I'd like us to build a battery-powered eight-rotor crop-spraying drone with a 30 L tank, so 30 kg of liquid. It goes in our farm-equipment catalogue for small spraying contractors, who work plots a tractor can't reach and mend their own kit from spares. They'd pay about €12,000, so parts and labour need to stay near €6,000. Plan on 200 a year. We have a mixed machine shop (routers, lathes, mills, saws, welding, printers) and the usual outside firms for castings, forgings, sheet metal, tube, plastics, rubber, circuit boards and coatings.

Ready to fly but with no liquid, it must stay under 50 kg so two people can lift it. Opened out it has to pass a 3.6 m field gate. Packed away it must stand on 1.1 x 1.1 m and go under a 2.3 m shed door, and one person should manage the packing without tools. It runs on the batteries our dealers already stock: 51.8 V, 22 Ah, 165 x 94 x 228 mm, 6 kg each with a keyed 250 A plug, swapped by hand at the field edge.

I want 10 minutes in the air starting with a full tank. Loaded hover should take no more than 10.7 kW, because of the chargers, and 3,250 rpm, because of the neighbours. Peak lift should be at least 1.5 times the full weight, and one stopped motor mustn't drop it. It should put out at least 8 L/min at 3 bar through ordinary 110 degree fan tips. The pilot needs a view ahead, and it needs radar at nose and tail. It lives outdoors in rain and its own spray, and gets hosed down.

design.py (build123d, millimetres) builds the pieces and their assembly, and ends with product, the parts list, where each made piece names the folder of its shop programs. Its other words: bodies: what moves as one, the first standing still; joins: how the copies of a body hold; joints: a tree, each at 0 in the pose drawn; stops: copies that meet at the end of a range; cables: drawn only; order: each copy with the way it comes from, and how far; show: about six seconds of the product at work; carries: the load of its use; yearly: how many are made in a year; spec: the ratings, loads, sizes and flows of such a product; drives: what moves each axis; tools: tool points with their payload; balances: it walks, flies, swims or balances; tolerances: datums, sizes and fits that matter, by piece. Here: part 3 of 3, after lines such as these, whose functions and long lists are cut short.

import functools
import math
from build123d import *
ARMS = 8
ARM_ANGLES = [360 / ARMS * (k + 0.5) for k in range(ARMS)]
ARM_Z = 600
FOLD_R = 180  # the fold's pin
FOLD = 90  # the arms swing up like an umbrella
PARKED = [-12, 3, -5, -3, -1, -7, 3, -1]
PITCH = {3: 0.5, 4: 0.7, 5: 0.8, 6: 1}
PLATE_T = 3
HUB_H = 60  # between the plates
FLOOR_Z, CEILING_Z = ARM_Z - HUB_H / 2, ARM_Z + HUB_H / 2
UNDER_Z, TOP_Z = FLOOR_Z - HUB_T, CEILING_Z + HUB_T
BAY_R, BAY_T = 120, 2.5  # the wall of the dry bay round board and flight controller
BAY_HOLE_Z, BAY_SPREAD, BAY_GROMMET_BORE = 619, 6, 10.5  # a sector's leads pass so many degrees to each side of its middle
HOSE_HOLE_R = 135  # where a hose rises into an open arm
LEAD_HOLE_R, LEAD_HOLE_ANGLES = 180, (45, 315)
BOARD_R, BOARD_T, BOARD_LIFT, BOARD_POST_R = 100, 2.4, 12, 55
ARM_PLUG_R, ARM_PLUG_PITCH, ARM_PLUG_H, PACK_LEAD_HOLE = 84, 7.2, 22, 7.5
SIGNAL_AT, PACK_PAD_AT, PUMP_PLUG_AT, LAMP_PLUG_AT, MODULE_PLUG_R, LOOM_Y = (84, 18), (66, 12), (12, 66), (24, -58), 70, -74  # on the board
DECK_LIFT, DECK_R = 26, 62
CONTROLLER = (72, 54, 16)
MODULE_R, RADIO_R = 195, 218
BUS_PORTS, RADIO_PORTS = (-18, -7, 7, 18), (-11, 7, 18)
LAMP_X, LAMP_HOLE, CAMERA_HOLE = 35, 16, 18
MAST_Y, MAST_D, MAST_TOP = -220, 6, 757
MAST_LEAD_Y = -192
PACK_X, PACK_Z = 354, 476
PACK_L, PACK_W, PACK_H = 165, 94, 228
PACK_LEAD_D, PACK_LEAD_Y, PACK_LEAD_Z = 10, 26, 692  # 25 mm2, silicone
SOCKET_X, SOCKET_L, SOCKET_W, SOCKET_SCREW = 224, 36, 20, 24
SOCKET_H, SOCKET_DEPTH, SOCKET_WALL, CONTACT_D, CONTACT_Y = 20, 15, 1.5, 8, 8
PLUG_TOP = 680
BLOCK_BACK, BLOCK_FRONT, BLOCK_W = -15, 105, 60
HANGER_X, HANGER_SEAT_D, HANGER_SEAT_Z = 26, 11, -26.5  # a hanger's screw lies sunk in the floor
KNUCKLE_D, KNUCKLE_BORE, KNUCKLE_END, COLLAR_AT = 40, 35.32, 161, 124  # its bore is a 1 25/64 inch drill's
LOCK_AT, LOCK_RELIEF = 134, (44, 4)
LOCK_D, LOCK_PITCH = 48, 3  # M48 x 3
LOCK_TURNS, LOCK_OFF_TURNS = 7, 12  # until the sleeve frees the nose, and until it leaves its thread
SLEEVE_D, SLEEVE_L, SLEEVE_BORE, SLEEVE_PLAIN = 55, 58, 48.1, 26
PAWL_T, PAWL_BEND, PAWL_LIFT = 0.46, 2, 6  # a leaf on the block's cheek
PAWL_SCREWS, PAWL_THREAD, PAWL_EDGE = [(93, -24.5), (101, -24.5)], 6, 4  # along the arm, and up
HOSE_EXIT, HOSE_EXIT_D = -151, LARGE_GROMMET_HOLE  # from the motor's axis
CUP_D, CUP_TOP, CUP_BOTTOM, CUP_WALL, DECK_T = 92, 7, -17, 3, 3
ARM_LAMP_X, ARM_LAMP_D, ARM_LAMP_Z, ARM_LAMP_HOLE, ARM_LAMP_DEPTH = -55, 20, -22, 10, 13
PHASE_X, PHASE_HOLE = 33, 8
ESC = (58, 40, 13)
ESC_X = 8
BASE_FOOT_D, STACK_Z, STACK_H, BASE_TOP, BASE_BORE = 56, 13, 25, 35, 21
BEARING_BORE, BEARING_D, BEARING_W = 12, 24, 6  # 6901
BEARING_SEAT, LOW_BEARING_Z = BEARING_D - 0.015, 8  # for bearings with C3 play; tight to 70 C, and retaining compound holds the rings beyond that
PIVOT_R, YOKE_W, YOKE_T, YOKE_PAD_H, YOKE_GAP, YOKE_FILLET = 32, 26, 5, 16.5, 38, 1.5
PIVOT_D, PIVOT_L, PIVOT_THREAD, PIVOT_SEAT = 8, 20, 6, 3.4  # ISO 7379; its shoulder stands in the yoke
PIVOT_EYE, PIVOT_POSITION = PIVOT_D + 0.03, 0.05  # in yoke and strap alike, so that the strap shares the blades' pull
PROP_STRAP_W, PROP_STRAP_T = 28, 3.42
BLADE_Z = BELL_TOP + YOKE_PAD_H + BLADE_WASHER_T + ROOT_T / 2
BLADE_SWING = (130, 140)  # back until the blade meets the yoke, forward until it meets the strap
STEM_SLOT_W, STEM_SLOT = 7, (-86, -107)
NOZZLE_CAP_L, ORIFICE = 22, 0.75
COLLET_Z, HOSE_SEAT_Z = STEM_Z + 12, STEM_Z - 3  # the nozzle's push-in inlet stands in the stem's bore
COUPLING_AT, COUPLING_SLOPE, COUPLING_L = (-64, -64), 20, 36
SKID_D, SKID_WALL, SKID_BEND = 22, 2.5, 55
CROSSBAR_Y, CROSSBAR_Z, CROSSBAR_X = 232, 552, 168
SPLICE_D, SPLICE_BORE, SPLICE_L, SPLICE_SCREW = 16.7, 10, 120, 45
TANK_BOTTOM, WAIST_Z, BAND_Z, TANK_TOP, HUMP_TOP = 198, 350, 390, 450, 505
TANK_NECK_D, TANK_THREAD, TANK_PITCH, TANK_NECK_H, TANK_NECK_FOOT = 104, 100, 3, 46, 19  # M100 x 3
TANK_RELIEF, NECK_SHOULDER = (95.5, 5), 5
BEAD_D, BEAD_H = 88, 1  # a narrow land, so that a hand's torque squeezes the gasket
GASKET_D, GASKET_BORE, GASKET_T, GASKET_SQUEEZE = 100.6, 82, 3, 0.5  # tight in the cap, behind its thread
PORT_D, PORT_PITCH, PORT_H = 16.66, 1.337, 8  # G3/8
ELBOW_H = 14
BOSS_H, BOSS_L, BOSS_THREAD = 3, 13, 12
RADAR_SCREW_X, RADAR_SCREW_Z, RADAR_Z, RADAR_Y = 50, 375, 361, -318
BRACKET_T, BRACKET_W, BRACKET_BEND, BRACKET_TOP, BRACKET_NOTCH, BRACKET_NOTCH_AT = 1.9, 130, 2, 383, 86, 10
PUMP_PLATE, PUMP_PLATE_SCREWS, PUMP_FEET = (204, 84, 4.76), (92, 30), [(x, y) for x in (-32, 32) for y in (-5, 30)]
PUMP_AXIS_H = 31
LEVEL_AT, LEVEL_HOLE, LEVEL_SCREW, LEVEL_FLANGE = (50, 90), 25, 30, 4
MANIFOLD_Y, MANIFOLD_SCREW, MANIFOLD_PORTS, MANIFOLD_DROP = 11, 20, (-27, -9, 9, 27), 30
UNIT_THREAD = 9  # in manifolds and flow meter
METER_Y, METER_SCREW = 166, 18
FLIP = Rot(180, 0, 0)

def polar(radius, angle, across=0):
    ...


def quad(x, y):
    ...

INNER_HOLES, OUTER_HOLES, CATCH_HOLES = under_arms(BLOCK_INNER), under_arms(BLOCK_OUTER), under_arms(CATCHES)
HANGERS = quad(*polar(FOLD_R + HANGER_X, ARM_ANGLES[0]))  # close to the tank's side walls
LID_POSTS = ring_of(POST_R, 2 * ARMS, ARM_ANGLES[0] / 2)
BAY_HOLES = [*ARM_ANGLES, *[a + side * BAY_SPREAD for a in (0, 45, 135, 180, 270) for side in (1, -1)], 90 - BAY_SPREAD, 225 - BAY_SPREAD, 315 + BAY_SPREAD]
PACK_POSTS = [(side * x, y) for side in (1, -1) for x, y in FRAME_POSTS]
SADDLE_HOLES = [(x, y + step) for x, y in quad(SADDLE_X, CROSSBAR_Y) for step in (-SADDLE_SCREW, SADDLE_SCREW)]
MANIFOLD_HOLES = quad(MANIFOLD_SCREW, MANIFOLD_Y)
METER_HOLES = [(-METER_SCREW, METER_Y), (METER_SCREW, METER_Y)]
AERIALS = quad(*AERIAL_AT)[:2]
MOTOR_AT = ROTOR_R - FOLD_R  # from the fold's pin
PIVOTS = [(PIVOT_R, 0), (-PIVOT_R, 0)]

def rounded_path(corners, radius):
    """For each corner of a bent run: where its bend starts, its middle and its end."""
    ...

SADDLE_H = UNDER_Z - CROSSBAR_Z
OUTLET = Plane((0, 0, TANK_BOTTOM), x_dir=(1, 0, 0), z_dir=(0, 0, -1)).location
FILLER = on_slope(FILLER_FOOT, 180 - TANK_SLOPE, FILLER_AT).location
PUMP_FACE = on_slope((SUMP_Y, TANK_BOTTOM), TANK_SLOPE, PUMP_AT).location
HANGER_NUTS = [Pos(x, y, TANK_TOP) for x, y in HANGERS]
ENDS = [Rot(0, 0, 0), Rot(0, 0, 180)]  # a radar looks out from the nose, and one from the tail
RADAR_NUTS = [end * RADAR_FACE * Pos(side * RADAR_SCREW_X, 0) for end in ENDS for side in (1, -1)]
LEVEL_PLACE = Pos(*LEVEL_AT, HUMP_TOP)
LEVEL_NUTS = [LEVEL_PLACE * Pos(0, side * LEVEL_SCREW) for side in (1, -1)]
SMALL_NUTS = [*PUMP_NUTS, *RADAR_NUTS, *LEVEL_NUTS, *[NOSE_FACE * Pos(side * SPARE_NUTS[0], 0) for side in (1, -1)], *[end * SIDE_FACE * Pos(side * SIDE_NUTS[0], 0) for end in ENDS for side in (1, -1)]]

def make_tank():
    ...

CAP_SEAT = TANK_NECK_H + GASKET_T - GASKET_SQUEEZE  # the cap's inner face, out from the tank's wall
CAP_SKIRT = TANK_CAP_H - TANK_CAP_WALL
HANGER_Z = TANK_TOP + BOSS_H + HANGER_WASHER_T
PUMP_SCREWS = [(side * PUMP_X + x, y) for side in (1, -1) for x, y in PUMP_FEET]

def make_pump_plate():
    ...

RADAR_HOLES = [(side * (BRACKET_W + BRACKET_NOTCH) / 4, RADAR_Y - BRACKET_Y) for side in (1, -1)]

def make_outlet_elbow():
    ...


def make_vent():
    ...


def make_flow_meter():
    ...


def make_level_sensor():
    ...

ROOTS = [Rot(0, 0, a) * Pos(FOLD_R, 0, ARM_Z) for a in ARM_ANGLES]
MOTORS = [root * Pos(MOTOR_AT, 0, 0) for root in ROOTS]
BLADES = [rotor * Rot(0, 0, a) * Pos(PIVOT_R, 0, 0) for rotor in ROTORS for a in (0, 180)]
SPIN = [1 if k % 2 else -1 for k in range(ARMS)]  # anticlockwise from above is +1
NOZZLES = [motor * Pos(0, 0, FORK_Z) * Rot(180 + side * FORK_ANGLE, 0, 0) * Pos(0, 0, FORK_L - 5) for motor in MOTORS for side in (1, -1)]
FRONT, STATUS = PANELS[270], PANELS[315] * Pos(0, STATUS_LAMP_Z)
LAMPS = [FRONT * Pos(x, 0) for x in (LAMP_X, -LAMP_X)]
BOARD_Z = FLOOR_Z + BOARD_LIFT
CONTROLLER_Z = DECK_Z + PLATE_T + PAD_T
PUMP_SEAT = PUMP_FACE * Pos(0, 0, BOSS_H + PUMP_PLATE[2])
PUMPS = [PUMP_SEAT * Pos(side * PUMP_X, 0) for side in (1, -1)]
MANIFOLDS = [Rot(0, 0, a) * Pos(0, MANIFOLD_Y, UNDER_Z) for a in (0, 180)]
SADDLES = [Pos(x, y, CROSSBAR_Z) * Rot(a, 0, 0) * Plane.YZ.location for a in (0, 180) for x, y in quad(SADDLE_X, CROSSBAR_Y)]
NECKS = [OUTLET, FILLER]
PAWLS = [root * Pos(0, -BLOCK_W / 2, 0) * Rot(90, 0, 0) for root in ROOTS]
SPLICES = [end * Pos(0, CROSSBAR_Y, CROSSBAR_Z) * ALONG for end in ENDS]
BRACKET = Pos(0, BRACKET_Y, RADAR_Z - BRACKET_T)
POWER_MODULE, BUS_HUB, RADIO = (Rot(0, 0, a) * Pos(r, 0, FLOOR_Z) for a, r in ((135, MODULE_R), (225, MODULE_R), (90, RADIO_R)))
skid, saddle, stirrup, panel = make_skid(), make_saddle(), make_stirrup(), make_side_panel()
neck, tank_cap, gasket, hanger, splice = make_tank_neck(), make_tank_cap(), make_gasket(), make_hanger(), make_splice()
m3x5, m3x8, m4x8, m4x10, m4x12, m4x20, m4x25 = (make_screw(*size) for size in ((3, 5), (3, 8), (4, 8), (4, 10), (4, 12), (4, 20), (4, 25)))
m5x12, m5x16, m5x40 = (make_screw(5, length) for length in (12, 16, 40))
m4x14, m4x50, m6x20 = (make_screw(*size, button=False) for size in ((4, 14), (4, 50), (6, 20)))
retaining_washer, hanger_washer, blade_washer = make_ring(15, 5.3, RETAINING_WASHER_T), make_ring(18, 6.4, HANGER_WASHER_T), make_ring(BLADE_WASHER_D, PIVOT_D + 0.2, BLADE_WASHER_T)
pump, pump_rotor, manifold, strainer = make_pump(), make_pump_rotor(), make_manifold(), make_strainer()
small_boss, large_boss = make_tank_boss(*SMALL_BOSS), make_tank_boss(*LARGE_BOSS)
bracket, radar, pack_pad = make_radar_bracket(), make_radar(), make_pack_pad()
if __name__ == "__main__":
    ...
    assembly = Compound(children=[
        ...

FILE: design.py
        *[Rot(0, 0, a) * skid for a in (0, 180)],  # Skid
        *[place * splice for place in SPLICES],  # Splice
        *[place * Pos(0, -SKID_D / 2, side * SPLICE_SCREW) * Rot(90, 0, 0) * m4x8 for place in SPLICES for side in (1, -1)],  # Splice screw, thread lock
        *[place * saddle for place in SADDLES],  # Saddle
        *[Pos(x, y, CROSSBAR_Z - SADDLE_H) * FLIP * m5x40 for x, y in SADDLE_HOLES],  # Saddle screw
        Pos() * make_tank(),  # Tank-1
        *[place * neck for place in NECKS],  # Tank neck
        *[place * Pos(0, 0, NECK_SHOULDER) * strainer for place in NECKS],  # Strainer
        *[place * Pos(0, 0, CAP_SEAT - GASKET_T) * gasket for place in NECKS],  # Cap gasket
        *[place * Pos(0, 0, CAP_SEAT) * tank_cap for place in NECKS],  # Tank cap
        OUTLET * Pos(0, 0, CAP_SEAT + PORT_H) * make_outlet_elbow(),  # Outlet elbow-1
        FILLER * Pos(0, 0, CAP_SEAT + PORT_H) * make_vent(),  # Vent-1
        *[place * small_boss for place in SMALL_NUTS],  # Tank boss
        *[place * large_boss for place in HANGER_NUTS],  # Hanger boss
        *[place * Pos(0, 0, BOSS_H) * hanger_washer for place in HANGER_NUTS],  # Hanger washer
        *[Pos(x, y, HANGER_Z) * hanger for x, y in HANGERS],  # Hanger
        *[Pos(x, y, ARM_Z + HANGER_SEAT_Z) * m6x20 for x, y in HANGERS],  # Hanger screw, thread lock
        LEVEL_PLACE * make_level_sensor(),  # Level sensor-1
        *[place * Pos(0, 0, BOSS_H + LEVEL_FLANGE) * m5x12 for place in LEVEL_NUTS],  # Sensor screw, thread lock
        PUMP_FACE * Pos(0, 0, BOSS_H) * make_pump_plate(),  # Pump plate-1
        *[PUMP_SEAT * Pos(x, y) * m5x16 for x, y in quad(*PUMP_PLATE_SCREWS)],  # Pump plate screw, thread lock
        *[place * pump for place in PUMPS],  # Pump
        *[place * Pos(0, 0, PUMP_AXIS_H) * pump_rotor for place in PUMPS],  # Pump rotor
        *[PUMP_SEAT * Pos(x, y, 5) * m4x10 for x, y in PUMP_SCREWS],  # Pump screw
        *[place * manifold for place in MANIFOLDS],  # Manifold
        Pos(0, METER_Y, UNDER_Z) * make_flow_meter(),  # Flow meter-1

        *[Pos(x, y, FLOOR_Z) * m4x12 for x, y in MANIFOLD_HOLES + METER_HOLES],  # Manifold screw
        *[end * BRACKET * bracket for end in ENDS],  # Radar bracket
        *[place * Pos(0, 0, BOSS_H + BRACKET_T) * m5x12 for place in RADAR_NUTS],  # Bracket screw, thread lock
        *[end * Pos(0, RADAR_Y, RADAR_Z) * radar for end in ENDS],  # Radar
        *[end * BRACKET * Pos(x, y) * FLIP * m4x8 for end in ENDS for x, y in RADAR_HOLES],  # Radar screw, thread lock
    ])


# ================================================================ leads and hoses
FREE = None


def at(place, x=0, y=0, z=0):
    return (place * Pos(x, y, z)).position


def way(place, x=0, y=0, z=0):
    return list(at(place, x, y, z) - place.position)


def cable(d, finish, corners, bodies=()):
    """A lead along straight runs with round bends. bodies: the body of each corner, if not the frame; FREE where it hangs between two."""
    corners, bodies = [Vector(c) for c in corners], list(bodies) or ["frame"] * len(corners)
    runs = [(b - a).normalized() for a, b in zip(corners, corners[1:])]
    through = [(bodies[0], corners[0], runs[0])]
    for k, (start, _, end) in enumerate(rounded_path(corners, 3.2 * d), 1):
        through += [p for p in ((bodies[k] or bodies[k - 1], start, runs[k - 1]), (bodies[k] or bodies[k + 1], end, runs[k])) if p[0] is not FREE]
    through.append((bodies[-1], corners[-1], runs[-1]))
    kept = [p for p, before in zip(through, [None, *through]) if not before or (p[1] - before[1]).length > 1]
    return {"d": d, "finish": finish, "through": [[body, list(point), list(heading)] for body, point, heading in kept]}


RED, BLACK, HOSE = "red rubber", "black rubber", "white plastic"
BOARD_TOP = BOARD_Z + BOARD_T


def out_of_bay(angle, across=0, reach=18):
    """Through the grommet at this angle."""
    return [(*polar(BAY_R + step, angle, across), BAY_HOLE_Z) for step in (-reach, reach)]


def round_bay(start, end, lift):
    """Along the outside of the bay's wall, so high over the floor."""
    count = abs(end - start) // 15
    return [(*polar(BAY_R + 6, start + (end - start) * k / count), FLOOR_Z + lift) for k in range(count + 1)]


def arm_cables(k):
    """Each lead has a loop between the bay's wall and the knuckle, which the fold takes up, and enters the arm over the pin."""
    root, motor, arm, angle = ROOTS[k], MOTORS[k], f"arm {k + 1}", ARM_ANGLES[k]
    board, esc, level = BOARD_TOP - ARM_Z, ESC_X - ESC[0] / 2, BAY_HOLE_Z - ARM_Z
    plug, header = ARM_PLUG_R - FOLD_R, SIGNAL_AT[0] - FOLD_R
    found = [cable(4, finish, [at(root, plug, side * ARM_PLUG_PITCH / 2, board + ARM_PLUG_H), at(root, plug, side * 2.3, level + 1.5), at(root, -46, 2.3 * side, level + 1.5), at(root, -46, 16 * side, -19),
                               at(root, -20, 7.5 * side, -19), at(root, -20, 7 * side, 7.5), at(root, 30, 7 * side, 7.5), at(root, 110, 7 * side, -9), at(motor, -70, 7 * side, -9), at(motor, esc, 6 * side, -8)],
                   ["frame"] * 4 + [FREE] * 2 + [arm] * 4) for side, finish in ((1, BLACK), (-1, RED))]
    found.append(cable(2.5, "white rubber", [at(root, header, SIGNAL_AT[1], board), at(root, header, SIGNAL_AT[1], 0), at(root, -74, 0, level - 3), at(root, -50, 0, level - 3), at(root, -52, 21, -14),
                                             at(root, -26, 17, -14), at(root, -14, 11, 7), at(root, 30, 11, 7), at(motor, -160, 9, 7), at(motor, -78, 4, 7), at(motor, -62, 0, -4), at(motor, esc, 0, -7)], ["frame"] * 5 + [FREE] * 2 + [arm] * 5))
    found.append(cable(6, BLACK, [at(motor, PHASE_X, 0, CUP_BOTTOM + ESC[2]), at(motor, PHASE_X, 0, STACK_Z - 3)], [arm] * 2))
    found.append(cable(1.5, BLACK, [at(motor, ARM_LAMP_X, 0, ARM_LAMP_Z + 4), at(motor, ARM_LAMP_X, 0, -10.5), at(motor, esc, 0, -10.5)], [arm] * 3))
    drop = Vector(*polar(HOSE_HOLE_R, angle), UNDER_Z - MANIFOLD_DROP)
    side, end = math.copysign(1, drop.X), math.copysign(1, drop.Y)
    port = MANIFOLD_PORTS[3 if abs(drop.X) > abs(drop.Y) else 2] * side
    coupling = motor * Pos(COUPLING_AT[0], 0, COUPLING_AT[1]) * Rot(0, COUPLING_SLOPE, 0)
    found.append(cable(8, HOSE, [(port, end * (MANIFOLD_Y + 4), drop.Z), (port, end * min(abs(drop.Y), 72), drop.Z), drop, at(root, HOSE_HOLE_R - FOLD_R, 0, 9.5),
                                 at(root, 40, 0, 9.5), at(motor, HOSE_EXIT - 26, 0, 9.5), at(coupling, -66), at(coupling, -4)], ["frame"] * 2 + [FREE] * 2 + [arm] * 4))
    found.append(cable(6, HOSE, [at(coupling, 4), at(coupling, 43), at(motor, 0, 0, STEM_SLOT[1] + 9), at(motor, 0, 0, HOSE_SEAT_Z)], [arm] * 4))
    return found


def side_cables(side):
    """Battery leads, and the hoses and lead of one pump."""
    found, pump, end, h = [], PUMPS[side > 0], ENDS[side < 0], PUMP_AXIS_H
    for pole, finish in ((-1, BLACK), (1, RED)):
        x, y, contact = SOCKET_X + 9 + 6.5 * pole, PACK_LEAD_Y + 6 * pole, CONTACT_Y * pole
        loop = [(PACK_X - PACK_L / 2, y, PACK_LEAD_Z), (x, y, PACK_LEAD_Z), (x, y + 43, 768), (x - 14, contact - 43, 768), (SOCKET_X, contact, PLUG_TOP + 10), (SOCKET_X, contact, PLUG_TOP)]
        found.append(cable(PACK_LEAD_D, BLACK, [at(end, *corner) for corner in loop]))
        pad = (PACK_PAD_AT[0], PACK_PAD_AT[1] * pole)
        inside = [(SOCKET_X, contact, CEILING_Z - 5), (SOCKET_X, contact, 590), (178, contact, 590), (142, 12.6 * pole, BAY_HOLE_Z), (*pad, BAY_HOLE_Z), (*pad, BOARD_TOP)]
        found.append(cable(PACK_LEAD_D, finish, [at(end, *corner) for corner in inside]))
    elbow_z = at(OUTLET, z=CAP_SEAT + PORT_H + ELBOW_H).Z
    found.append(cable(12, HOSE, [(side * 10.5, 12, elbow_z), (side * 10.5, 62, elbow_z), at(pump, 0, -122, h), at(pump, 0, -64, h)]))
    lane, meter_z = METER_Y + side * 11, UNDER_Z - 12
    found.append(cable(8, HOSE, [at(pump, 0, -35, h + 35), at(pump, 0, 100, h + 35), (side * 116, 318, 395), (side * 122, 215, 495), (side * 122, lane, meter_z), (side * 26, lane, meter_z)]))
    found.append(cable(8, HOSE, [(-side * 26, lane, meter_z), (-side * 46, lane, meter_z), (-side * 84, lane, meter_z - 14), (-side * 84, 110, meter_z - 14), (-side * 84, 80, meter_z),
                                 (-side * 84, -side * MANIFOLD_Y, meter_z), (-side * 34, -side * MANIFOLD_Y, meter_z)]))
    hole, plug, level = polar(LEAD_HOLE_R, LEAD_HOLE_ANGLES[0], -3 * side), (side * PUMP_PLUG_AT[0], PUMP_PLUG_AT[1]), 606 - 3 * side
    found.append(cable(5, BLACK, [(*plug, BOARD_TOP), (*plug, level), (*polar(71, 45 + BAY_SPREAD, -4 * side), level), *out_of_bay(45 + BAY_SPREAD, -2.6 * side), (*hole, BAY_HOLE_Z), (*hole, 500),
                                  (138 + 3 * side, 250, 470), (135 + 3 * side, 322, 390), (115 + 5 * side, 330, 325), at(pump, -14, 75, h + 62 - 8 * side), at(pump, -14, 20, h + 50), at(pump, -14, 20, h + 19.5)]))
    return found


def hub_cables():
    unit_z = CONTROLLER_Z + CONTROLLER[2] / 2
    half_l, half_w = CONTROLLER[0] / 2 - 3, CONTROLLER[1] / 2 - 3  # to the floors of its sockets
    front = polar(LEAD_HOLE_R, LEAD_HOLE_ANGLES[1])

    def into(unit, y, z, *along):
        """Straight into a socket of a module."""
        return [at(unit, x, y, z) for x in along]

    hub_ports, radio_ports = [into(BUS_HUB, y, 7, -38, -25) for y in BUS_PORTS], [into(RADIO, -x, 9, -42, -17) for x in RADIO_PORTS]
    return [
        cable(4, BLACK, [*[(*polar(MODULE_PLUG_R, 135), z) for z in (BOARD_TOP, 604)], *out_of_bay(135 - BAY_SPREAD, reach=12), *into(POWER_MODULE, -8, 7, -34, -23)]),
        cable(3, BLACK, [(-half_l, 12, unit_z), (-55, 12, unit_z), *out_of_bay(135 + BAY_SPREAD, reach=12), *into(POWER_MODULE, 8, 7, -34, -23)]),
        cable(3, BLACK, [at(POWER_MODULE, 0, 15, 7), at(POWER_MODULE, 0, 34, 7), at(POWER_MODULE, -45, 20, 5), *round_bay(142, 217, 5), *hub_ports[0]]),
        cable(4, BLACK, [(0, LOOM_Y, BOARD_TOP), (0, LOOM_Y, unit_z), (12, -46, unit_z), (12, -half_w, unit_z)]),
        cable(3, BLACK, [(-half_l, -12, unit_z), (-55, -12, unit_z), *out_of_bay(225 - BAY_SPREAD, reach=12), *hub_ports[2]]),
        cable(3, BLACK, [(12, half_w, unit_z), (12, 45, unit_z), *out_of_bay(90 - BAY_SPREAD), *radio_ports[1]]),
        cable(3, BLACK, [*hub_ports[1][::-1], *round_bay(222, 96, 9), *radio_ports[0]]),
        *[cable(2, BLACK, [(math.copysign(27, x), RADIO_R - 4, FLOOR_Z + 16), (x, RADIO_R - 4, FLOOR_Z + 26), (x, y, FLOOR_Z + 26), (x, y, FLOOR_Z + 7)]) for x, y in AERIALS],
        cable(3, BLACK, [(0, MAST_Y + 40, MAST_TOP + 7), (0, MAST_Y + 62, MAST_TOP + 7), (0, MAST_Y + 62, MAST_TOP - 22), (3, MAST_Y + 5, 690), (3, MAST_Y + 9, 662), (0, MAST_LEAD_Y, 650), (0, MAST_LEAD_Y, BAY_HOLE_Z),
                         *out_of_bay(270 - BAY_SPREAD, 2)[::-1], (-12, -45, unit_z), (-12, -half_w, unit_z)]),
        cable(3, BLACK, [at(FRONT, 0, 0, -24), (0, -190, ARM_Z), *round_bay(277, 360 + 82, 5), *radio_ports[2]]),
        *[cable(2.5, BLACK, [at(place, 0, 0, -20), at(place, 0, 0, -45), *out_of_bay(270 + side * BAY_SPREAD, 2 * side)[::-1], *[(side * LAMP_PLUG_AT[0], LAMP_PLUG_AT[1], z) for z in (602, BOARD_TOP)]]) for place, side in zip(LAMPS, (1, -1))],
        cable(2.5, BLACK, [at(STATUS, 0, 0, -20), at(STATUS, 0, 0, -70), *out_of_bay(315 + BAY_SPREAD)[::-1], (55, -12, unit_z), (half_l, -12, unit_z)]),
        cable(6, BLACK, [(BRACKET_W / 2, RADAR_Y + 5, RADAR_Z + 3.5), (150, RADAR_Y + 11, RADAR_Z + 4), (212, -258, 392), (200, -222, 455), (165, -185, 515), (*front, 530), (*front, 594),
                         *round_bay(309, 233, 13), *hub_ports[3]]),
        cable(4, BLACK, [(BRACKET_W / 2, -RADAR_Y - 5, RADAR_Z + 3.5), (120, -RADAR_Y - 12, RADAR_Z + 4), (229, 182, 366), (229, -182, 366), (120, RADAR_Y + 15, RADAR_Z + 4), (BRACKET_W / 2, RADAR_Y + 15, RADAR_Z + 3.5)]),
        *[cable(2.5, BLACK, [*start, *[(*polar(LEAD_HOLE_R - 5, LEAD_HOLE_ANGLES[0], -step / 2), z) for z in (535, 596)], *out_of_bay(45 - BAY_SPREAD, -step / 2)[::-1], (57 + step / 2, 12 - step / 2, unit_z), (half_l, 12 - step / 2, unit_z)])
          for start, step in (([at(LEVEL_PLACE, 19, 0, 6), at(LEVEL_PLACE, 45, 0, 6)], -3.5), ([(0, METER_Y, UNDER_Z - 24), (0, METER_Y, 525), (100, 150, 525)], 3.5))],
    ]


# ================================================================ product
def of(name, k=0, count=1):
    """The copies of a piece that belong to the k-th arm, blade or side."""
    return [f"{name}-{k * count + n + 1}" for n in range(count)]


def every(name, count):
    return of(name, 0, count)


def blade_copy(b):
    return f"Propeller blade {'CCW' if SPIN[b // 2] > 0 else 'CW'}-{b // 4 * 2 + b % 2 + 1}"


def made(folder, material, finish, **more):
    return {"folder": folder, "material": material, "finish": finish, **more}


def bought(name, finish, grams, material="plastic", **more):
    return {"bought": name, "finish": finish, "grams": grams, "material": material, **more}


def thread(male, d, start, end, pitch=None):
    return {"male": male, "d": d, "pitch": pitch or PITCH[d], "from": start, "to": end}


def axial(male, d, z0, z1, pitch=None):
    return thread(male, d, [0, 0, z0], [0, 0, z1], pitch)


def screw(name, finish="stainless steel"):
    return {"bought": name, "finish": finish}


def put(copies, source=None, travel=40, **more):
    return {"put": copies, **({"from": source, "travel": travel} if source else {}), **more}


LAMINATE, ALUMINIUM = "phenolic laminate", "aluminium 6061-T6"
CARBON, BLACK_METAL, BLACK_PLASTIC, SILVER, DARK_SCREW = "#2b2c30 plastic", "#1f2023 anodised", "#1b1b1e plastic", "aluminium", "#2a2a2d stainless steel"
MOTOR = "frameless brushless outrunner motor 8125, 100 KV, 14S, 3.75 N m, 60 A peak"
NOZZLE = "twin spray nozzle with 6 mm push-in inlet, anti-drip valve, quarter-turn caps and 110 degree fan tips"  # size 015: 0.6 L/min a tip at 3 bar
PUMP = "diaphragm pump 5 L/min, 4 bar, with brushless motor 52 V 60 W and driver"
PLUG = "keyed two-pole anti-spark battery plug and shrouded panel socket, 250 A"
ABOVE, BELOW = [0, 0, 1], [0, 0, -1]
LOCK_TRAVEL = 360 * LOCK_TURNS

bodies, joins, joints, stops, drives, block_steps, arm_steps, tip_steps = {"frame": []}, [], [], [], [], [], [], []
for k, (root, motor) in enumerate(zip(ROOTS, MOTORS)):
    n, out, inward, left, right = k + 1, way(root, 1), way(root, -1), way(root, 0, 1), way(root, 0, -1)
    caps, tips, bushes, clips = (of(name, k, 2) for name in ("Nozzle cap", "Spray tip", "Hinge bush", "Hinge circlip"))
    outers, inners, washers = of("Bearing outer ring", k, 2), of("Bearing inner ring", k, 2), of("Pivot washer", k, 4)
    bodies[f"arm {n}"] = [*[f"{name}-{n}" for name in ("Knuckle", "Hinge pin", "Arm tube", "Tube insert", "Motor mount", "Arm lamp", "Motor controller", "Mount cover", "Motor base", "Stator",
                                                      "Drop stem", "Stem screw", "Nozzle body", "Hose collet", "Nozzle screw", "Hose coupling", "Hose grommet", "Lock O-ring")],
                          *of("Cross bolt", k, 2), *of("Cover screw", k, 4), *of("Motor screw, thread lock", k, 4), *outers, *caps, *tips, *clips]
    bodies[f"sleeve {n}"], bodies[f"pawl {n}"] = [f"Lock sleeve-{n}"], [f"Lock pawl-{n}"]
    bodies[f"rotor {n}"] = [*[f"{name}-{n}" for name in ("Rotor shaft", "Bearing spacer", "Retaining washer", "Retaining screw, thread lock", "Magnet can", "Bell cap", "Yoke", "Pivot strap")],
                            *inners, *washers, *of("Yoke screw, thread lock", k, 4), *of("Pivot screw, thread lock", k, 2), *of("Pivot spring", k, 2)]
    joins += [*[[bush, f"Root block-{n}", "press"] for bush in bushes], *[[clip, f"Hinge pin-{n}", "snap"] for clip in clips], [f"Arm tube-{n}", f"Knuckle-{n}", "glue"],
              [f"Tube insert-{n}", f"Arm tube-{n}", "glue"], [f"Arm lamp-{n}", f"Motor mount-{n}", "glue"], [f"Motor controller-{n}", f"Mount cover-{n}", "glue"],
              [f"Stator-{n}", f"Motor base-{n}", "glue"], [f"Magnet can-{n}", f"Bell cap-{n}", "glue"],
              [f"Arm plug-{n}", "Distribution board-1", "solder"],  # only its socket is soldered
              *[[ring, f"Motor base-{n}", "press"] for ring in outers], [f"Hose grommet-{n}", f"Arm tube-{n}", "snap"], [f"Lock O-ring-{n}", f"Knuckle-{n}", "snap"]]
    joints += [{"name": f"fold {n}", "type": "hinge", "on": "frame", "moves": f"arm {n}", "at": at(root), "axis": right, "range": [0, FOLD], "after": {f"lock {n}": LOCK_TRAVEL}},
               {"name": f"lock {n}", "type": "screw", "on": f"arm {n}", "moves": f"sleeve {n}", "at": at(root, BLOCK_FRONT), "axis": out, "pitch": LOCK_PITCH, "range": [0, 360 * LOCK_OFF_TURNS], "comes_out": True,
                "holds_by": [f"Lock O-ring-{n}", f"Lock sleeve-{n}"], "after": {f"pawl {n}": PAWL_LIFT}},
               {"name": f"pawl {n}", "type": "hinge", "on": "frame", "moves": f"pawl {n}", "at": at(PAWLS[k], *PAWL_SCREWS[1]), "axis": out, "range": [0, PAWL_LIFT], "flexes": f"Lock pawl-{n}"},
               {"name": f"rotor {n}", "type": "hinge", "on": f"arm {n}", "moves": f"rotor {n}", "at": at(motor, z=STACK_Z + STACK_H / 2), "axis": [0, 0, SPIN[k]]}]
    stops += [{"joint": f"fold {n}", "at": 0, "between": [f"Knuckle-{n}", f"Root block-{n}"]}, {"joint": f"fold {n}", "at": FOLD, "between": [f"Knuckle-{n}", "Upper plate-1"]},
              {"joint": f"lock {n}", "at": 0, "between": [f"Lock sleeve-{n}", f"Root block-{n}"]}]
    drives.append({"joint": f"rotor {n}", "by": [f"Stator-{n}", f"Magnet can-{n}"], "rated": 3.75, "peak": 5.5, "speed": 25200})
    for b in (2 * k, 2 * k + 1):
        bodies[f"blade {b + 1}"] = [blade_copy(b)]
        joints.append({"name": f"blade {b + 1}", "type": "hinge", "on": f"rotor {n}", "moves": f"blade {b + 1}", "at": at(BLADES[b], z=BLADE_Z), "axis": [0, 0, SPIN[k]],
                       "range": [-BLADE_SWING[0], BLADE_SWING[1]], "holds_by": [f"Pivot washer-{2 * b + 2}", blade_copy(b)]})
    block_steps += [{"group": f"block {n}", "steps": [put([f"Root block-{n}"]), put(bushes[:1], right, 15), put(bushes[1:], left, 15)]}, put([f"@block {n}"], ABOVE, 20)]
    arm_steps += [
        {"group": f"tube {n}", "steps": [put([f"Knuckle-{n}"]), put([f"Lock O-ring-{n}"], inward, 145), put([f"Arm tube-{n}"], out, 180), put([f"Tube insert-{n}"], out, 45)]},
        put([f"@tube {n}"], ABOVE, 60), put([f"Hinge pin-{n}"], left, 60), put(clips[:1], right, 6), put(clips[1:], left, 6), put([f"Lock sleeve-{n}"], out, MOTOR_AT), put([f"Hose grommet-{n}"], BELOW, 15),
        put([f"Lock pawl-{n}"], right, 10), put(of("Pawl screw, thread lock", k, 2), right, 10)]
    tip_steps += [
        {"group": f"bell {n}", "steps": [put([f"Bell cap-{n}"]), put([f"Magnet can-{n}"], BELOW, 10)]},
        {"group": f"cover {n}", "steps": [put([f"Mount cover-{n}"]), put([f"Drop stem-{n}"], BELOW, 20), put([f"Stem screw-{n}"], left, 45), put([f"Motor controller-{n}"], ABOVE, 10),
                                          put([f"Nozzle body-{n}", f"Hose collet-{n}", *caps, *tips], BELOW, 25), put([f"Nozzle screw-{n}"], out, 10)]},
        {"group": f"motor {n}", "steps": [
            put([f"Motor base-{n}"]), put([outers[0], inners[0]], BELOW, 15), put([f"Bearing spacer-{n}"], ABOVE, 25), put([outers[1], inners[1]], ABOVE, 15),
            put([f"Stator-{n}"], ABOVE, 30), put([f"Rotor shaft-{n}"], ABOVE, 35),
            put([f"Retaining washer-{n}"], BELOW, 10), put([f"Retaining screw, thread lock-{n}"], BELOW, 20), put([f"@bell {n}"], ABOVE, 45), put([f"Yoke-{n}"], ABOVE, 10),
            put(of("Yoke screw, thread lock", k, 4), ABOVE, 25), put([f"Motor mount-{n}"], BELOW, 15), put(of("Motor screw, thread lock", k, 4), BELOW, 35), put([f"Arm lamp-{n}"], BELOW, 10),
            put([f"@cover {n}"], BELOW, 20), put(of("Cover screw", k, 4), BELOW, 15)]},
        put([f"@motor {n}"], out, 55), put(of("Cross bolt", k, 2), right, 55)]
for k, place in enumerate(PUMPS):
    bodies[f"pump {k + 1}"] = [f"Pump rotor-{k + 1}"]
    joints.append({"name": f"pump {k + 1}", "type": "hinge", "on": "frame", "moves": f"pump {k + 1}", "at": at(place, 0, 10, PUMP_AXIS_H), "axis": way(place, 0, 1)})
    drives.append({"joint": f"pump {k + 1}", "by": [f"Pump-{k + 1}", f"Pump rotor-{k + 1}"], "rated": 0.15, "peak": 0.3, "speed": 18000})
bodies["filler cap"] = ["Tank cap-2", "Cap gasket-2", "Vent-1"]
joints.append({"name": "filler cap", "type": "screw", "on": "frame", "moves": "filler cap", "at": at(FILLER), "axis": way(FILLER, z=1), "pitch": TANK_PITCH,
               "range": [0, 360 * CAP_SKIRT / TANK_PITCH], "comes_out": True, "holds_by": ["Cap gasket-2", "Tank neck-2"]})

PIVOT_WASHERS = every("Pivot washer", 4 * ARMS)
SPUN = 5 * 360
# To fold all eight arms, each propeller is first turned to lie along its arm; upright, an arm stands between its stop and its catches.
along_arms = {f"rotor {k + 1}": SPUN + SPIN[k] * (90 - PARKED[k]) % 180 for k in range(ARMS)}


def each(joint, value, count=ARMS):
    return {f"{joint} {k + 1}": value for k in range(count)}


product = {
    "name": "Eight-rotor crop-spraying drone (agricultural octocopter), 30 L",
    "yearly": 200,
    "balances": True,
    "pieces": {
        "Lower plate": made("lower_plate", LAMINATE, CARBON),
        "Upper plate": made("upper_plate", LAMINATE, CARBON),
        "Lid": made("lid", LAMINATE, "#454b52 plastic"),
        "Lid wall": made("lid_wall", "HDPE", BLACK_PLASTIC),
        "Bay wall": made("bay_wall", "ABS", BLACK_PLASTIC),
        "Lid gasket": made("lid_gasket", "foam", "black foam"),
        "Side panel": made("side_panel", LAMINATE, CARBON),
        "Camera panel": made("camera_panel", LAMINATE, BLACK_PLASTIC),
        "Lamp panel": made("lamp_panel", LAMINATE, CARBON),
        "Deck": made("deck", LAMINATE, CARBON),
        "Distribution board": made("distribution_board", "FR4", "green plastic"),
        "Bezel": made("bezel", "aluminium 5052-H32", SILVER),
        "Mast foot": made("mast_foot", ALUMINIUM, BLACK_METAL),
        "Mast": made("mast", "aluminium 7075-T6", BLACK_METAL),
        "Mast head": made("mast_head", ALUMINIUM, BLACK_METAL),
        "Stirrup": made("stirrup", "aluminium 5052-H32", BLACK_METAL),
        "Root block": made("root_block", ALUMINIUM, SILVER),
        "Knuckle": made("knuckle", ALUMINIUM, SILVER, threads=[axial(True, LOCK_D, LOCK_AT, KNUCKLE_END, LOCK_PITCH)]),
        "Hinge pin": made("hinge_pin", "stainless steel 303", "stainless steel"),
        "Lock sleeve": made("lock_sleeve", ALUMINIUM, SILVER, threads=[axial(False, LOCK_D, SLEEVE_PLAIN, SLEEVE_L, LOCK_PITCH)]),
        "Lock pawl": made("lock_pawl", "stainless spring steel 301", "stainless steel", flexible=True),
        "Arm tube": made("arm_tube", "aluminium 7075-T6", "#2b2c30 paint"),
        "Tube insert": made("tube_insert", ALUMINIUM, SILVER),
        "Motor mount": made("motor_mount", "aluminium A380", "#1f2023 paint"),
        "Mount cover": made("mount_cover", ALUMINIUM, BLACK_METAL),
        "Motor base": made("motor_base", ALUMINIUM, BLACK_METAL),
        "Rotor shaft": made("rotor_shaft", "stainless steel 303", "stainless steel"),
        "Bearing spacer": made("bearing_spacer", ALUMINIUM, SILVER),
        "Bell cap": made("bell_cap", ALUMINIUM, BLACK_METAL),
        "Yoke": made("yoke", ALUMINIUM, BLACK_METAL),
        "Pivot strap": made("pivot_strap", ALUMINIUM, BLACK_METAL),
        "Propeller blade CCW": made("blade_ccw", "PA6-GF30", "#2e2f33 plastic"),
        "Propeller blade CW": made("blade_cw", "PA6-GF30", "#2e2f33 plastic"),
        "Drop stem": made("drop_stem", ALUMINIUM, BLACK_METAL),
        "Skid": made("skid", ALUMINIUM, SILVER),
        "Splice": made("splice", "aluminium 7075-T6", SILVER),
        "Saddle": made("saddle", ALUMINIUM, BLACK_METAL),
        "Tank": made("tank", "HDPE", "#d9dbe3 plastic"),
        "Tank neck": made("tank_neck", "HDPE", "#d9dbe3 plastic", threads=[axial(True, TANK_THREAD, TANK_NECK_FOOT + TANK_RELIEF[1], TANK_NECK_H - BEAD_H, TANK_PITCH)]),
        "Tank cap": made("tank_cap", "PP", "#dfe21c plastic", threads=[axial(False, TANK_THREAD, -CAP_SKIRT, -TANK_RELIEF[1], TANK_PITCH),
                                                                       axial(False, PORT_D, 0, PORT_H, PORT_PITCH)]),
        "Cap gasket": made("cap_gasket", "rubber EPDM", BLACK),
        "Hanger": made("hanger", "aluminium 7075-T6", SILVER),
        "Pump plate": made("pump_plate", "aluminium 5052-H32", BLACK_METAL),
        "Radar bracket": made("radar_bracket", "aluminium 5052-H32", BLACK_METAL),
        "Lower screw, thread lock": screw("ISO7380 M4x12"),
        "Upper screw, thread lock": screw("ISO7380 M4x12", DARK_SCREW),
        "Catch screw, thread lock": screw("ISO7380 M4x20", DARK_SCREW),
        "Lid screw": screw("ISO7380 M4x25", DARK_SCREW),
        "Board screw": screw("ISO7380 M3x8"),
        "Deck screw": screw("ISO7380 M3x8"),
        "Bezel screw": screw("ISO7380 M3x8"),
        "Socket screw": screw("ISO7380 M3x8"),
        "Cover screw": screw("ISO7380 M3x8"),
        "Mast screw": screw("ISO7380 M4x12"),
        "Manifold screw": screw("ISO7380 M4x12"),
        "Motor screw, thread lock": screw("ISO7380 M4x10"),
        "Cross bolt": screw("ISO4762 M4x50"),
        "Yoke screw, thread lock": screw("ISO4762 M4x14"),
        "Retaining screw, thread lock": screw("ISO7380 M5x12"),
        "Stem screw": screw("ISO7380 M4x20", DARK_SCREW),
        "Hanger screw, thread lock": screw("ISO4762 M6x20"),
        "Pump plate screw, thread lock": screw("ISO7380 M5x16"),
        "Bracket screw, thread lock": screw("ISO7380 M5x12"),
        "Sensor screw, thread lock": screw("ISO7380 M5x12"),
        "Saddle screw": screw("ISO7380 M5x40", DARK_SCREW),
        "Nozzle screw": screw("ISO7380 M3x5"),
        "Pump screw": screw("ISO7380 M4x10"),
        "Radar screw, thread lock": screw("ISO7380 M4x8"),
        "Pawl screw, thread lock": screw("ISO7380 M3x5"),
        "Splice screw, thread lock": screw("ISO7380 M4x8"),
        "Block screw, thread lock": bought("low-head shoulder screw 5 x 6, M4, 12.9, black zinc flake", "#2a2a2d zinc steel", 2.8, "alloy steel 12.9", threads=[axial(True, 4, -2, -8)]),
        "Pivot spring": bought("three disc springs DIN 2093 C, 16 x 8.2 x 0.4, in series, 130 N", "stainless steel", 1.4, "stainless spring steel", flexible=True),
        "Lock O-ring": {"bought": "ORING 44.5x2"},
        "Hinge circlip": bought("shaft circlip DIN 471 8 x 0.8, groove 7.6 x 0.9", "stainless steel", 0.24, "stainless spring steel", flexible=True),
        "Fold catch": bought("polyurethane buffer 15 x 10, 90 Shore A, bonded on a stainless M4 bush", BLACK, 2.7, "rubber"),
        "Bearing outer ring": {"bought": "BEARING 6901"},
        "Bearing inner ring": {"bought": "BEARING 6901"},
        "Hinge bush": bought("wrapped composite bush 8 x 10 x 6", "tin-plated steel", 1.3, "mild steel strip with sintered bronze and PTFE lining"),
        "Pivot screw, thread lock": bought("shoulder screw 8 x 20, M6, ISO 7379, 12.9, black zinc flake", "#2a2a2d zinc steel", 15.1, "alloy steel 12.9", threads=[axial(True, PIVOT_THREAD, -2.6, -11)]),
        "Pivot washer": bought("nylon friction washer 8.2 x 26 x 1.6", BLACK_PLASTIC, 0.9, "PA6"),
        "Retaining washer": bought("thick washer DIN 7349 M5 x 15", "stainless steel", 2.4, "stainless steel"),
        "Hanger washer": bought("large washer ISO 7093 M6 x 18", "stainless steel", 2.8, "stainless steel"),
        "Tank boss": bought("spin-weld boss, flange 20, with a blind moulded-in brass insert M5", "#d9dbe3 plastic", 5, "HDPE", threads=[axial(False, 5, BOSS_H, BOSS_H - BOSS_THREAD)], inside="brass"),
        "Hanger boss": bought("spin-weld boss, flange 34, with a blind moulded-in brass insert M6", "#d9dbe3 plastic", 10, "HDPE", threads=[axial(False, 6, BOSS_H, BOSS_H - BOSS_THREAD)], inside="brass"),
        "Post": bought("aluminium round standoff M4 x 60, female-female", BLACK_METAL, 5.5, "aluminium", threads=[axial(False, 4, 0, 12), axial(False, 4, HUB_H, HUB_H - 12)]),
        "Board post": bought("insulating round spacer M3 x 12, brass threads", BLACK_PLASTIC, 1, "brass in PA6-GF30", threads=[axial(False, 3, 0, BOARD_LIFT)]),
        "Deck post": bought("insulating hexagon standoff M3 x 26, male-female, brass threads", BLACK_PLASTIC, 2, "brass in PA6-GF30", threads=[axial(True, 3, 0, -8), axial(False, 3, DECK_LIFT, DECK_LIFT - 8)]),
        "Grommet": bought("push-in rubber grommet for a 12 mm hole, 12 x 8, 4 mm panel", BLACK, 1, "rubber", flexible=True),
        "Oval grommet": bought("push-in oval rubber grommet for a 50 x 14 slot, 4 mm panel", BLACK, 3, "rubber", flexible=True),
        "Hose grommet": bought("push-in rubber grommet for a 20 mm hole, 20 x 15, 1.5 mm panel", BLACK, 1, "rubber", flexible=True),
        "Large grommet": bought("push-in rubber grommet for a 20 mm hole, 20 x 15, 4 mm panel", BLACK, 1.8, "rubber", flexible=True),
        "Bay grommet": bought("push-in rubber grommet for a 20 mm hole, 20 x 10.5, 2.5 mm panel", BLACK, 1.5, "rubber EPDM", flexible=True),  # its leads are sealed in with neutral silicone
        "Breather": bought("self-adhesive ePTFE membrane vent 12 mm, IP67", "white plastic", 0.1, "polyester carrier"),
        "Stator": bought(MOTOR, "copper", 400, "copper on silicon steel"),
        "Magnet can": bought(MOTOR, "#1f2023 paint", 160, "steel with NdFeB magnets"),
        "Motor controller": bought("potted sensorless motor controller (ESC) 80 A, 14S, with current limit and 12 V lamp output", BLACK_PLASTIC, 70),
        "Arm lamp": bought("LED position lamp 12 V 1 W, green, sealed", "#46e0a0 plastic", 5),
        "Arm plug": bought("XT60 plug and board socket, 60 A", "#e8b020 plastic", 7, "brass contacts in PA6"),
        "Nozzle body": bought(NOZZLE, BLACK_PLASTIC, 43, "acetal"),
        "Hose collet": bought(NOZZLE, "#1430c8 plastic", 0.6, "acetal, with stainless teeth and an FKM O-ring"),
        "Nozzle cap": bought(NOZZLE, "#1430c8 plastic", 8, "acetal"),
        "Spray tip": bought(NOZZLE, "#3c9a6a plastic", 2, "acetal"),
        "Hose coupling": bought("push-in reducing union 8 to 6 mm", "#16302c plastic", 5, "PBT"),
        "Battery": bought("lithium polymer battery 14S 51.8 V 22 Ah in a hard case, with protection board, 250 A fuse and thermistor", "#17171c plastic", 6000),
        "Stirrup pad": bought("self-adhesive rubber pad 40 x 86 x 2", BLACK, 8, "rubber"),
        "Battery strap": bought("hook-and-loop battery strap 25 x 900", "black fabric", 25, "fabric"),
        "Battery socket": bought(PLUG, "#f0a040 plastic", 35, "brass contacts in PA6", threads=[thread(False, 3, [0, y, 0], [0, y, -5]) for y in (SOCKET_SCREW, -SOCKET_SCREW)]),
        "Battery plug": bought(PLUG, "#f0a040 plastic", 40, "brass contacts in PA6"),
        "Flight controller": bought("flight controller with inertial sensors and barometer, 5 V 5 W", "#3a3d44 plastic", 90),
        "Damping pad": bought("self-adhesive damping foam pad 66 x 48 x 3", "grey foam", 3, "foam"),
        "Power module": bought("potted power module 14S to 5 V 5 A and 12 V 4 A, IP67 with sealed plugs", BLACK_PLASTIC, 45),
        "Bus hub": bought("potted CAN bus hub 12 V, IP67 with sealed plugs", BLACK_PLASTIC, 45),
        "Radio": bought("control and video radio 2.4 GHz, 12 V 6 W, finned, IP67 with sealed plugs", BLACK_PLASTIC, 70),
        "Aerial": bought("stub aerial 2.4 GHz on an SMA bulkhead socket", BLACK_PLASTIC, 9, threads=[axial(True, 6.35, 0, 10, 0.706)]),
        "Aerial nut": bought("SMA panel nut 1/4-36", "stainless steel", 0.6, "stainless steel", threads=[axial(False, 6.35, 0, 3, 0.706)]),
        "Antenna": bought("satellite antenna with compass, 5 V", "#3d3036 plastic", 45),
        "Camera": bought("pilot camera 12 V 2 W, sealed, M18 lens barrel", BLACK_PLASTIC, 35, threads=[axial(True, CAMERA_HOLE, 0, PLATE_T + 7, 1)]),
        "Camera ring": bought("ring nut M18 x 1", SILVER, 4, "aluminium", threads=[axial(False, CAMERA_HOLE, 0, 6, 1)]),
        "Head lamp": bought("LED panel lamp M16, white, 12 V 3 W", "#f2f0dc plastic", 12, threads=[axial(True, LAMP_HOLE, 0, -12, 1)]),
        "Status lamp": bought("LED status lamp M16, 5 V 0.5 W", "#f6c0a0 plastic", 12, threads=[axial(True, LAMP_HOLE, 0, -12, 1)]),
        "Lamp nut": bought("panel nut M16 x 1", BLACK_PLASTIC, 0.5, "PA6", threads=[axial(False, LAMP_HOLE, 0, 3, 1)]),
        "Radar": bought("obstacle and terrain radar 24 GHz, 12 V 2 W, sealed", BLACK_PLASTIC, 110, threads=[thread(False, 4, [x, 0, 0], [x, 0, 7]) for x, _ in RADAR_HOLES]),
        "Pump": bought(PUMP, BLACK_PLASTIC, 310),
        "Pump rotor": bought(PUMP, "#1f2023 paint", 80, "steel"),
        "Flow meter": bought("twin vane flow meter 5 V, 8 mm push-in ports", BLACK_PLASTIC, 55, threads=[thread(False, 4, [x, 0, 0], [x, 0, -UNIT_THREAD]) for x in (METER_SCREW, -METER_SCREW)]),
        "Manifold": bought("push-in manifold, one inlet and four outlets, 8 mm", BLACK_PLASTIC, 40, "PBT", threads=[thread(False, 4, [x, 0, 0], [x, 0, -UNIT_THREAD]) for x in (MANIFOLD_SCREW, -MANIFOLD_SCREW)]),
        "Level sensor": bought("float level sensor 280 mm, 5 V, with O-ring and flange", BLACK_PLASTIC, 60),
        "Strainer": bought("tank strainer basket 84 mm, 50 mesh", "white plastic", 22, "PP"),
        "Outlet elbow": bought("push-in swivel branch elbow G3/8 with O-ring, two 12 mm tubes", BLACK_PLASTIC, 35, "PBT", threads=[axial(True, PORT_D, 0, -8, PORT_PITCH)]),
        "Vent": bought("breather valve G3/8 with O-ring", BLACK_PLASTIC, 5, "PP", threads=[axial(True, PORT_D, 0, -8, PORT_PITCH)]),
    },
    "bodies": bodies,
    "joins": [
        *joins,
        ["Damping pad-1", "Deck-1", "glue"], ["Flight controller-1", "Damping pad-1", "glue"],
        *[[f"{name}-1", "Lower plate-1", "glue"] for name in ("Power module", "Bus hub", "Radio")],  # adhesive foam tape
        *[[name, "Lower plate-1", "snap"] for name in (*every("Oval grommet", ARMS), *every("Large grommet", 2))], ["Grommet-1", "Upper plate-1", "snap"],
        ["Mast-1", "Mast foot-1", "glue"], ["Mast head-1", "Mast-1", "glue"], ["Antenna-1", "Mast head-1", "glue"],
        ["Bay wall-1", "Lower plate-1", "glue"], ["Lid gasket-1", "Lid-1", "glue"], ["Breather-1", "Lower plate-1", "glue"], *[[name, "Bay wall-1", "snap"] for name in every("Bay grommet", len(BAY_HOLES))],
        *[[name, "Tank-1", "weld"] for name in (*every("Tank neck", 2), *every("Tank boss", len(SMALL_NUTS)), *every("Hanger boss", 4))],
        *[[f"Cap gasket-{n}", f"Tank cap-{n}", "press"] for n in (1, 2)], ["Strainer-2", "Tank neck-2", "rests"],
        *[[f"Stirrup pad-{n}", f"Stirrup-{n}", "glue"] for n in (1, 2)],
        *[[f"Battery strap-{n}", f"Battery-{n}", "tie"] for n in (1, 2)],  # closed by hook and loop round pack and stirrup
        *[[f"Battery plug-{n}", f"Battery socket-{n}", "press"] for n in (1, 2)],  # sprung contacts that a hand pulls apart
    ],
    "joints": joints,
    "stops": stops,
    "drives": drives,
    "tolerances": {"Motor base": {"features": [{"at": [BEARING_SEAT / 2, 0, z], "size": "JS6"} for z in (LOW_BEARING_Z + BEARING_W / 2, BASE_TOP - BEARING_W / 2)]},
                   **{name: {"features": [{"at": [x, y + PIVOT_EYE / 2, z], "position": PIVOT_POSITION} for x, y in PIVOTS]}
                      for name, z in (("Yoke", YOKE_PAD_H - PIVOT_SEAT / 2), ("Pivot strap", PROP_STRAP_T / 2))},
                   "together": [["Knuckle", "Arm tube"]]},
    "tools": [{"on": "Tank-1", "at": [0, 0, TANK_TOP - 10], "payload_kg": 30}],
    "carries": [{"on": ["Tank-1"], "newtons": 300}],

    # Rails: 51.8 V from two packs in parallel, 205 A in loaded hover and 470 A peak, through two keyed 250 A anti-spark plugs (the only hard isolation) and 25 mm2 leads to the
    # distribution board, so that either pack alone can hold the hover; 12 V 4 A and 5 V 5 A from the power module; 12 V 1 A from the board's own converter, for the head lamps.
    # Each rotor: an 80 A controller in its mount, fed by a 12 AWG pair from an XT60 plug and commanded by a signal lead; three phase leads rise to the stator, and it feeds the arm lamp.
    # Each pump: its own driver, on a fused four-core lead from the board. The board's loom joins all ten commands and the pack voltage to the flight controller.
    # The tail's radar is chained to the nose's; this goes to the bus hub, which has 12 V from the power module; the camera goes to the radio, which has 12 V from the bus hub;
    # antenna, radio, status lamp, flow meter and level sensor to the flight controller. The stop control is on the handset.
    "cables": [*[c for k in range(ARMS) for c in arm_cables(k)], *side_cables(1), *side_cables(-1), *hub_cables()],
    "order": [
        put(["Lower plate-1"]),
        put([*every("Oval grommet", ARMS), *every("Large grommet", 2)], ABOVE, 10),
        *block_steps,
        put(every("Block screw, thread lock", len(OUTER_HOLES)), BELOW, 15), put(every("Lower screw, thread lock", len(INNER_HOLES)), BELOW, 15),
        put(every("Post", len(LID_POSTS + PACK_POSTS)), ABOVE, 10),
        put(every("Stirrup", 2), BELOW, 10),
        put(every("Lower screw, thread lock", len(INNER_HOLES + LID_POSTS + PACK_POSTS))[len(INNER_HOLES):], BELOW, 15),
        put([*every("Manifold", 2), "Flow meter-1"], BELOW, 10), put(every("Manifold screw", 6), ABOVE, 15),
        put(["Breather-1"], ABOVE, 10), put(every("Board post", 4), ABOVE, 10), put(every("Board screw", 4), BELOW, 15),
        {"group": "board", "steps": [put(["Distribution board-1"]), put(every("Arm plug", ARMS), ABOVE, 10)]},
        put(["@board"], ABOVE, 70), put(every("Deck post", 4), ABOVE, 15), put(["Deck-1"], ABOVE, 10), put(every("Deck screw", 4), ABOVE, 15),
        put(["Damping pad-1"], ABOVE, 10), put(["Flight controller-1"], ABOVE, 10), put(["Power module-1", "Bus hub-1", "Radio-1"], ABOVE, 70),
        put(every("Aerial", 2), BELOW, 15), put(every("Aerial nut", 2), ABOVE, 15),
        {"group": "bay", "steps": [put(["Bay wall-1"]), *[put([f"Bay grommet-{k + 1}"], [*polar(1, a), 0], 10) for k, a in enumerate(BAY_HOLES)]]}, put(["@bay"], ABOVE, 70),
        {"group": "nose", "steps": [put(["Camera panel-1"]), put(["Bezel-1"], way(FRONT, z=1), 10), put(every("Bezel screw", 2), way(FRONT, z=-1), 15), put(every("Head lamp", 2), way(FRONT, z=1), 30),
                                    put(every("Lamp nut", 2), way(FRONT, z=-1), 25), put(["Camera-1"], way(FRONT, z=-1), 15), put(["Camera ring-1"], way(FRONT, z=1), 15)]},
        {"group": "status", "steps": [put(["Lamp panel-1"]), put(["Status lamp-1"], way(STATUS, z=1), 30), put(["Lamp nut-3"], way(STATUS, z=-1), 25)]},
        {"group": "skids", "steps": [put(["Skid-1"]), put(every("Splice", 2), [-1, 0, 0], 65), put(["Skid-2"], [-1, 0, 0], 65),
                                     *[put(of("Splice screw, thread lock", k, 2), way(end, 0, -1), 15) for k, end in enumerate(ENDS)]]},
        put(every("Saddle", 4), BELOW, 10), put(["@skids"], BELOW, 30), put(of("Saddle", 1, 4), BELOW, 20), put(every("Saddle screw", 8), BELOW, 45),
        {"group": "tank", "steps": [
            put(["Tank-1"]),
            *[put([f"{name}-{k + 1}"], way(place, z=1), travel) for k, place in enumerate(NECKS) for name, travel in (("Tank neck", 10), ("Strainer", 60), ("Cap gasket", 10), ("Tank cap", 35))],
            put(["Outlet elbow-1"], BELOW, 15), put(["Vent-1"], way(FILLER, z=1), 15),
            *[put([f"Tank boss-{k + 1}"], way(place, z=1), 20) for k, place in enumerate(SMALL_NUTS)], put(every("Hanger boss", 4), ABOVE, 20),
            put(["Level sensor-1"], ABOVE, 290), put(every("Sensor screw, thread lock", 2), ABOVE, 15), put(every("Hanger washer", 4), ABOVE, 10), put(every("Hanger", 4), ABOVE, 15),
            put(["Pump plate-1"], way(PUMP_FACE, z=1), 10), put(every("Pump plate screw, thread lock", 4), way(PUMP_FACE, z=1), 15),
            *[put([f"Pump-{n}", f"Pump rotor-{n}"], way(PUMP_FACE, z=1), 10) for n in (1, 2)], put(every("Pump screw", 8), way(PUMP_FACE, z=1), 15),
            *[put(of(name, k, count), way(end, 0, -1), travel) for k, end in enumerate(ENDS) for name, count, travel in (("Radar bracket", 1, 10), ("Bracket screw, thread lock", 2, 15), ("Radar", 1, 50))],
            put(every("Radar screw, thread lock", 4), BELOW, 15)]},
        put(["@tank"], BELOW, 600), put(every("Hanger screw, thread lock", 4), ABOVE, 25),
        *arm_steps,
        put(["@nose"], ABOVE, 70), put(["@status"], ABOVE, 70), put(every("Side panel", 6), ABOVE, 70),
        {"group": "top", "steps": [put(["Upper plate-1"]), put(["Grommet-1"], ABOVE, 10), put(every("Battery socket", 2), BELOW, 20), put(every("Socket screw", 4), ABOVE, 15),
                                   put(["Mast foot-1"], ABOVE, 10), put(["Mast screw-1"], BELOW, 15), put(["Mast-1"], ABOVE, 20), put(["Mast head-1"], ABOVE, 20), put(["Antenna-1"], ABOVE, 10)]},
        put(["@top"], ABOVE, 20), put(of("Block screw, thread lock", 1, len(OUTER_HOLES)), ABOVE, 15), put(every("Upper screw, thread lock", len(PACK_POSTS)), ABOVE, 15),
        put(every("Fold catch", 2 * ARMS), ABOVE, 10), put(every("Catch screw, thread lock", 2 * ARMS), ABOVE, 20),
        *tip_steps,
        put(every("Hose coupling", ARMS), BELOW, 20),
        {"group": "lid", "steps": [put(["Lid-1"]), put(["Lid gasket-1"], BELOW, 10)]},
        put(["Lid wall-1"], ABOVE, 20), put(["@lid"], ABOVE, 10), put(every("Lid screw", len(LID_POSTS)), ABOVE, 30),
        put(PIVOT_WASHERS[::2], ABOVE, 10), put([blade_copy(b) for b in range(2 * ARMS)], ABOVE, 20), put(PIVOT_WASHERS[1::2], ABOVE, 10),
        put(every("Pivot strap", ARMS), ABOVE, 10), put(every("Pivot spring", 2 * ARMS), ABOVE, 10), put(every("Pivot screw, thread lock", 2 * ARMS), ABOVE, 35),
        put(every("Stirrup pad", 2), ABOVE, 170), put(every("Battery", 2), ABOVE, 170), put(every("Battery strap", 2), in_place="tied"), put(every("Battery plug", 2), ABOVE, 20),
    ],
    "show": [
        {"light": True, "seconds": 0.3},
        {"move": {**each("rotor", SPUN), **each("pump", SPUN, 2)}, "seconds": 3, "steady": True},
        {"move": each("pawl", PAWL_LIFT), "seconds": 0.1},
        {"move": {**along_arms, **each("lock", LOCK_TRAVEL)}, "seconds": 0.8},
        {"move": each("fold", FOLD), "seconds": 1.2},
        {"move": each("fold", 0), "seconds": 1.2},
        {"move": {**each("lock", 0), **each("blade", -90, 2 * ARMS)}, "seconds": 0.7},
        {"move": each("pawl", 0), "seconds": 0.1},
        {"move": {**each("rotor", SPUN + 720), **each("blade", 0, 2 * ARMS)}, "seconds": 1},
    ],
    "spec": {"grams": 38500, "volts": 51.8, "watts": 10700, "run_hours": 0.17, "use": "outdoor, wet", "rpm": 3250,
             "loads": [{"on": "Motor mount-1", "newtons": 150, "way": ABOVE, "at": at(MOTORS[0])}],
             "flows": [{"of": "water", "bar": 3, "in": at(MOTORS[0], z=HOSE_SEAT_Z - 4), "out": at(NOZZLES[0], z=NOZZLE_CAP_L), "bore": ORIFICE}]},
}
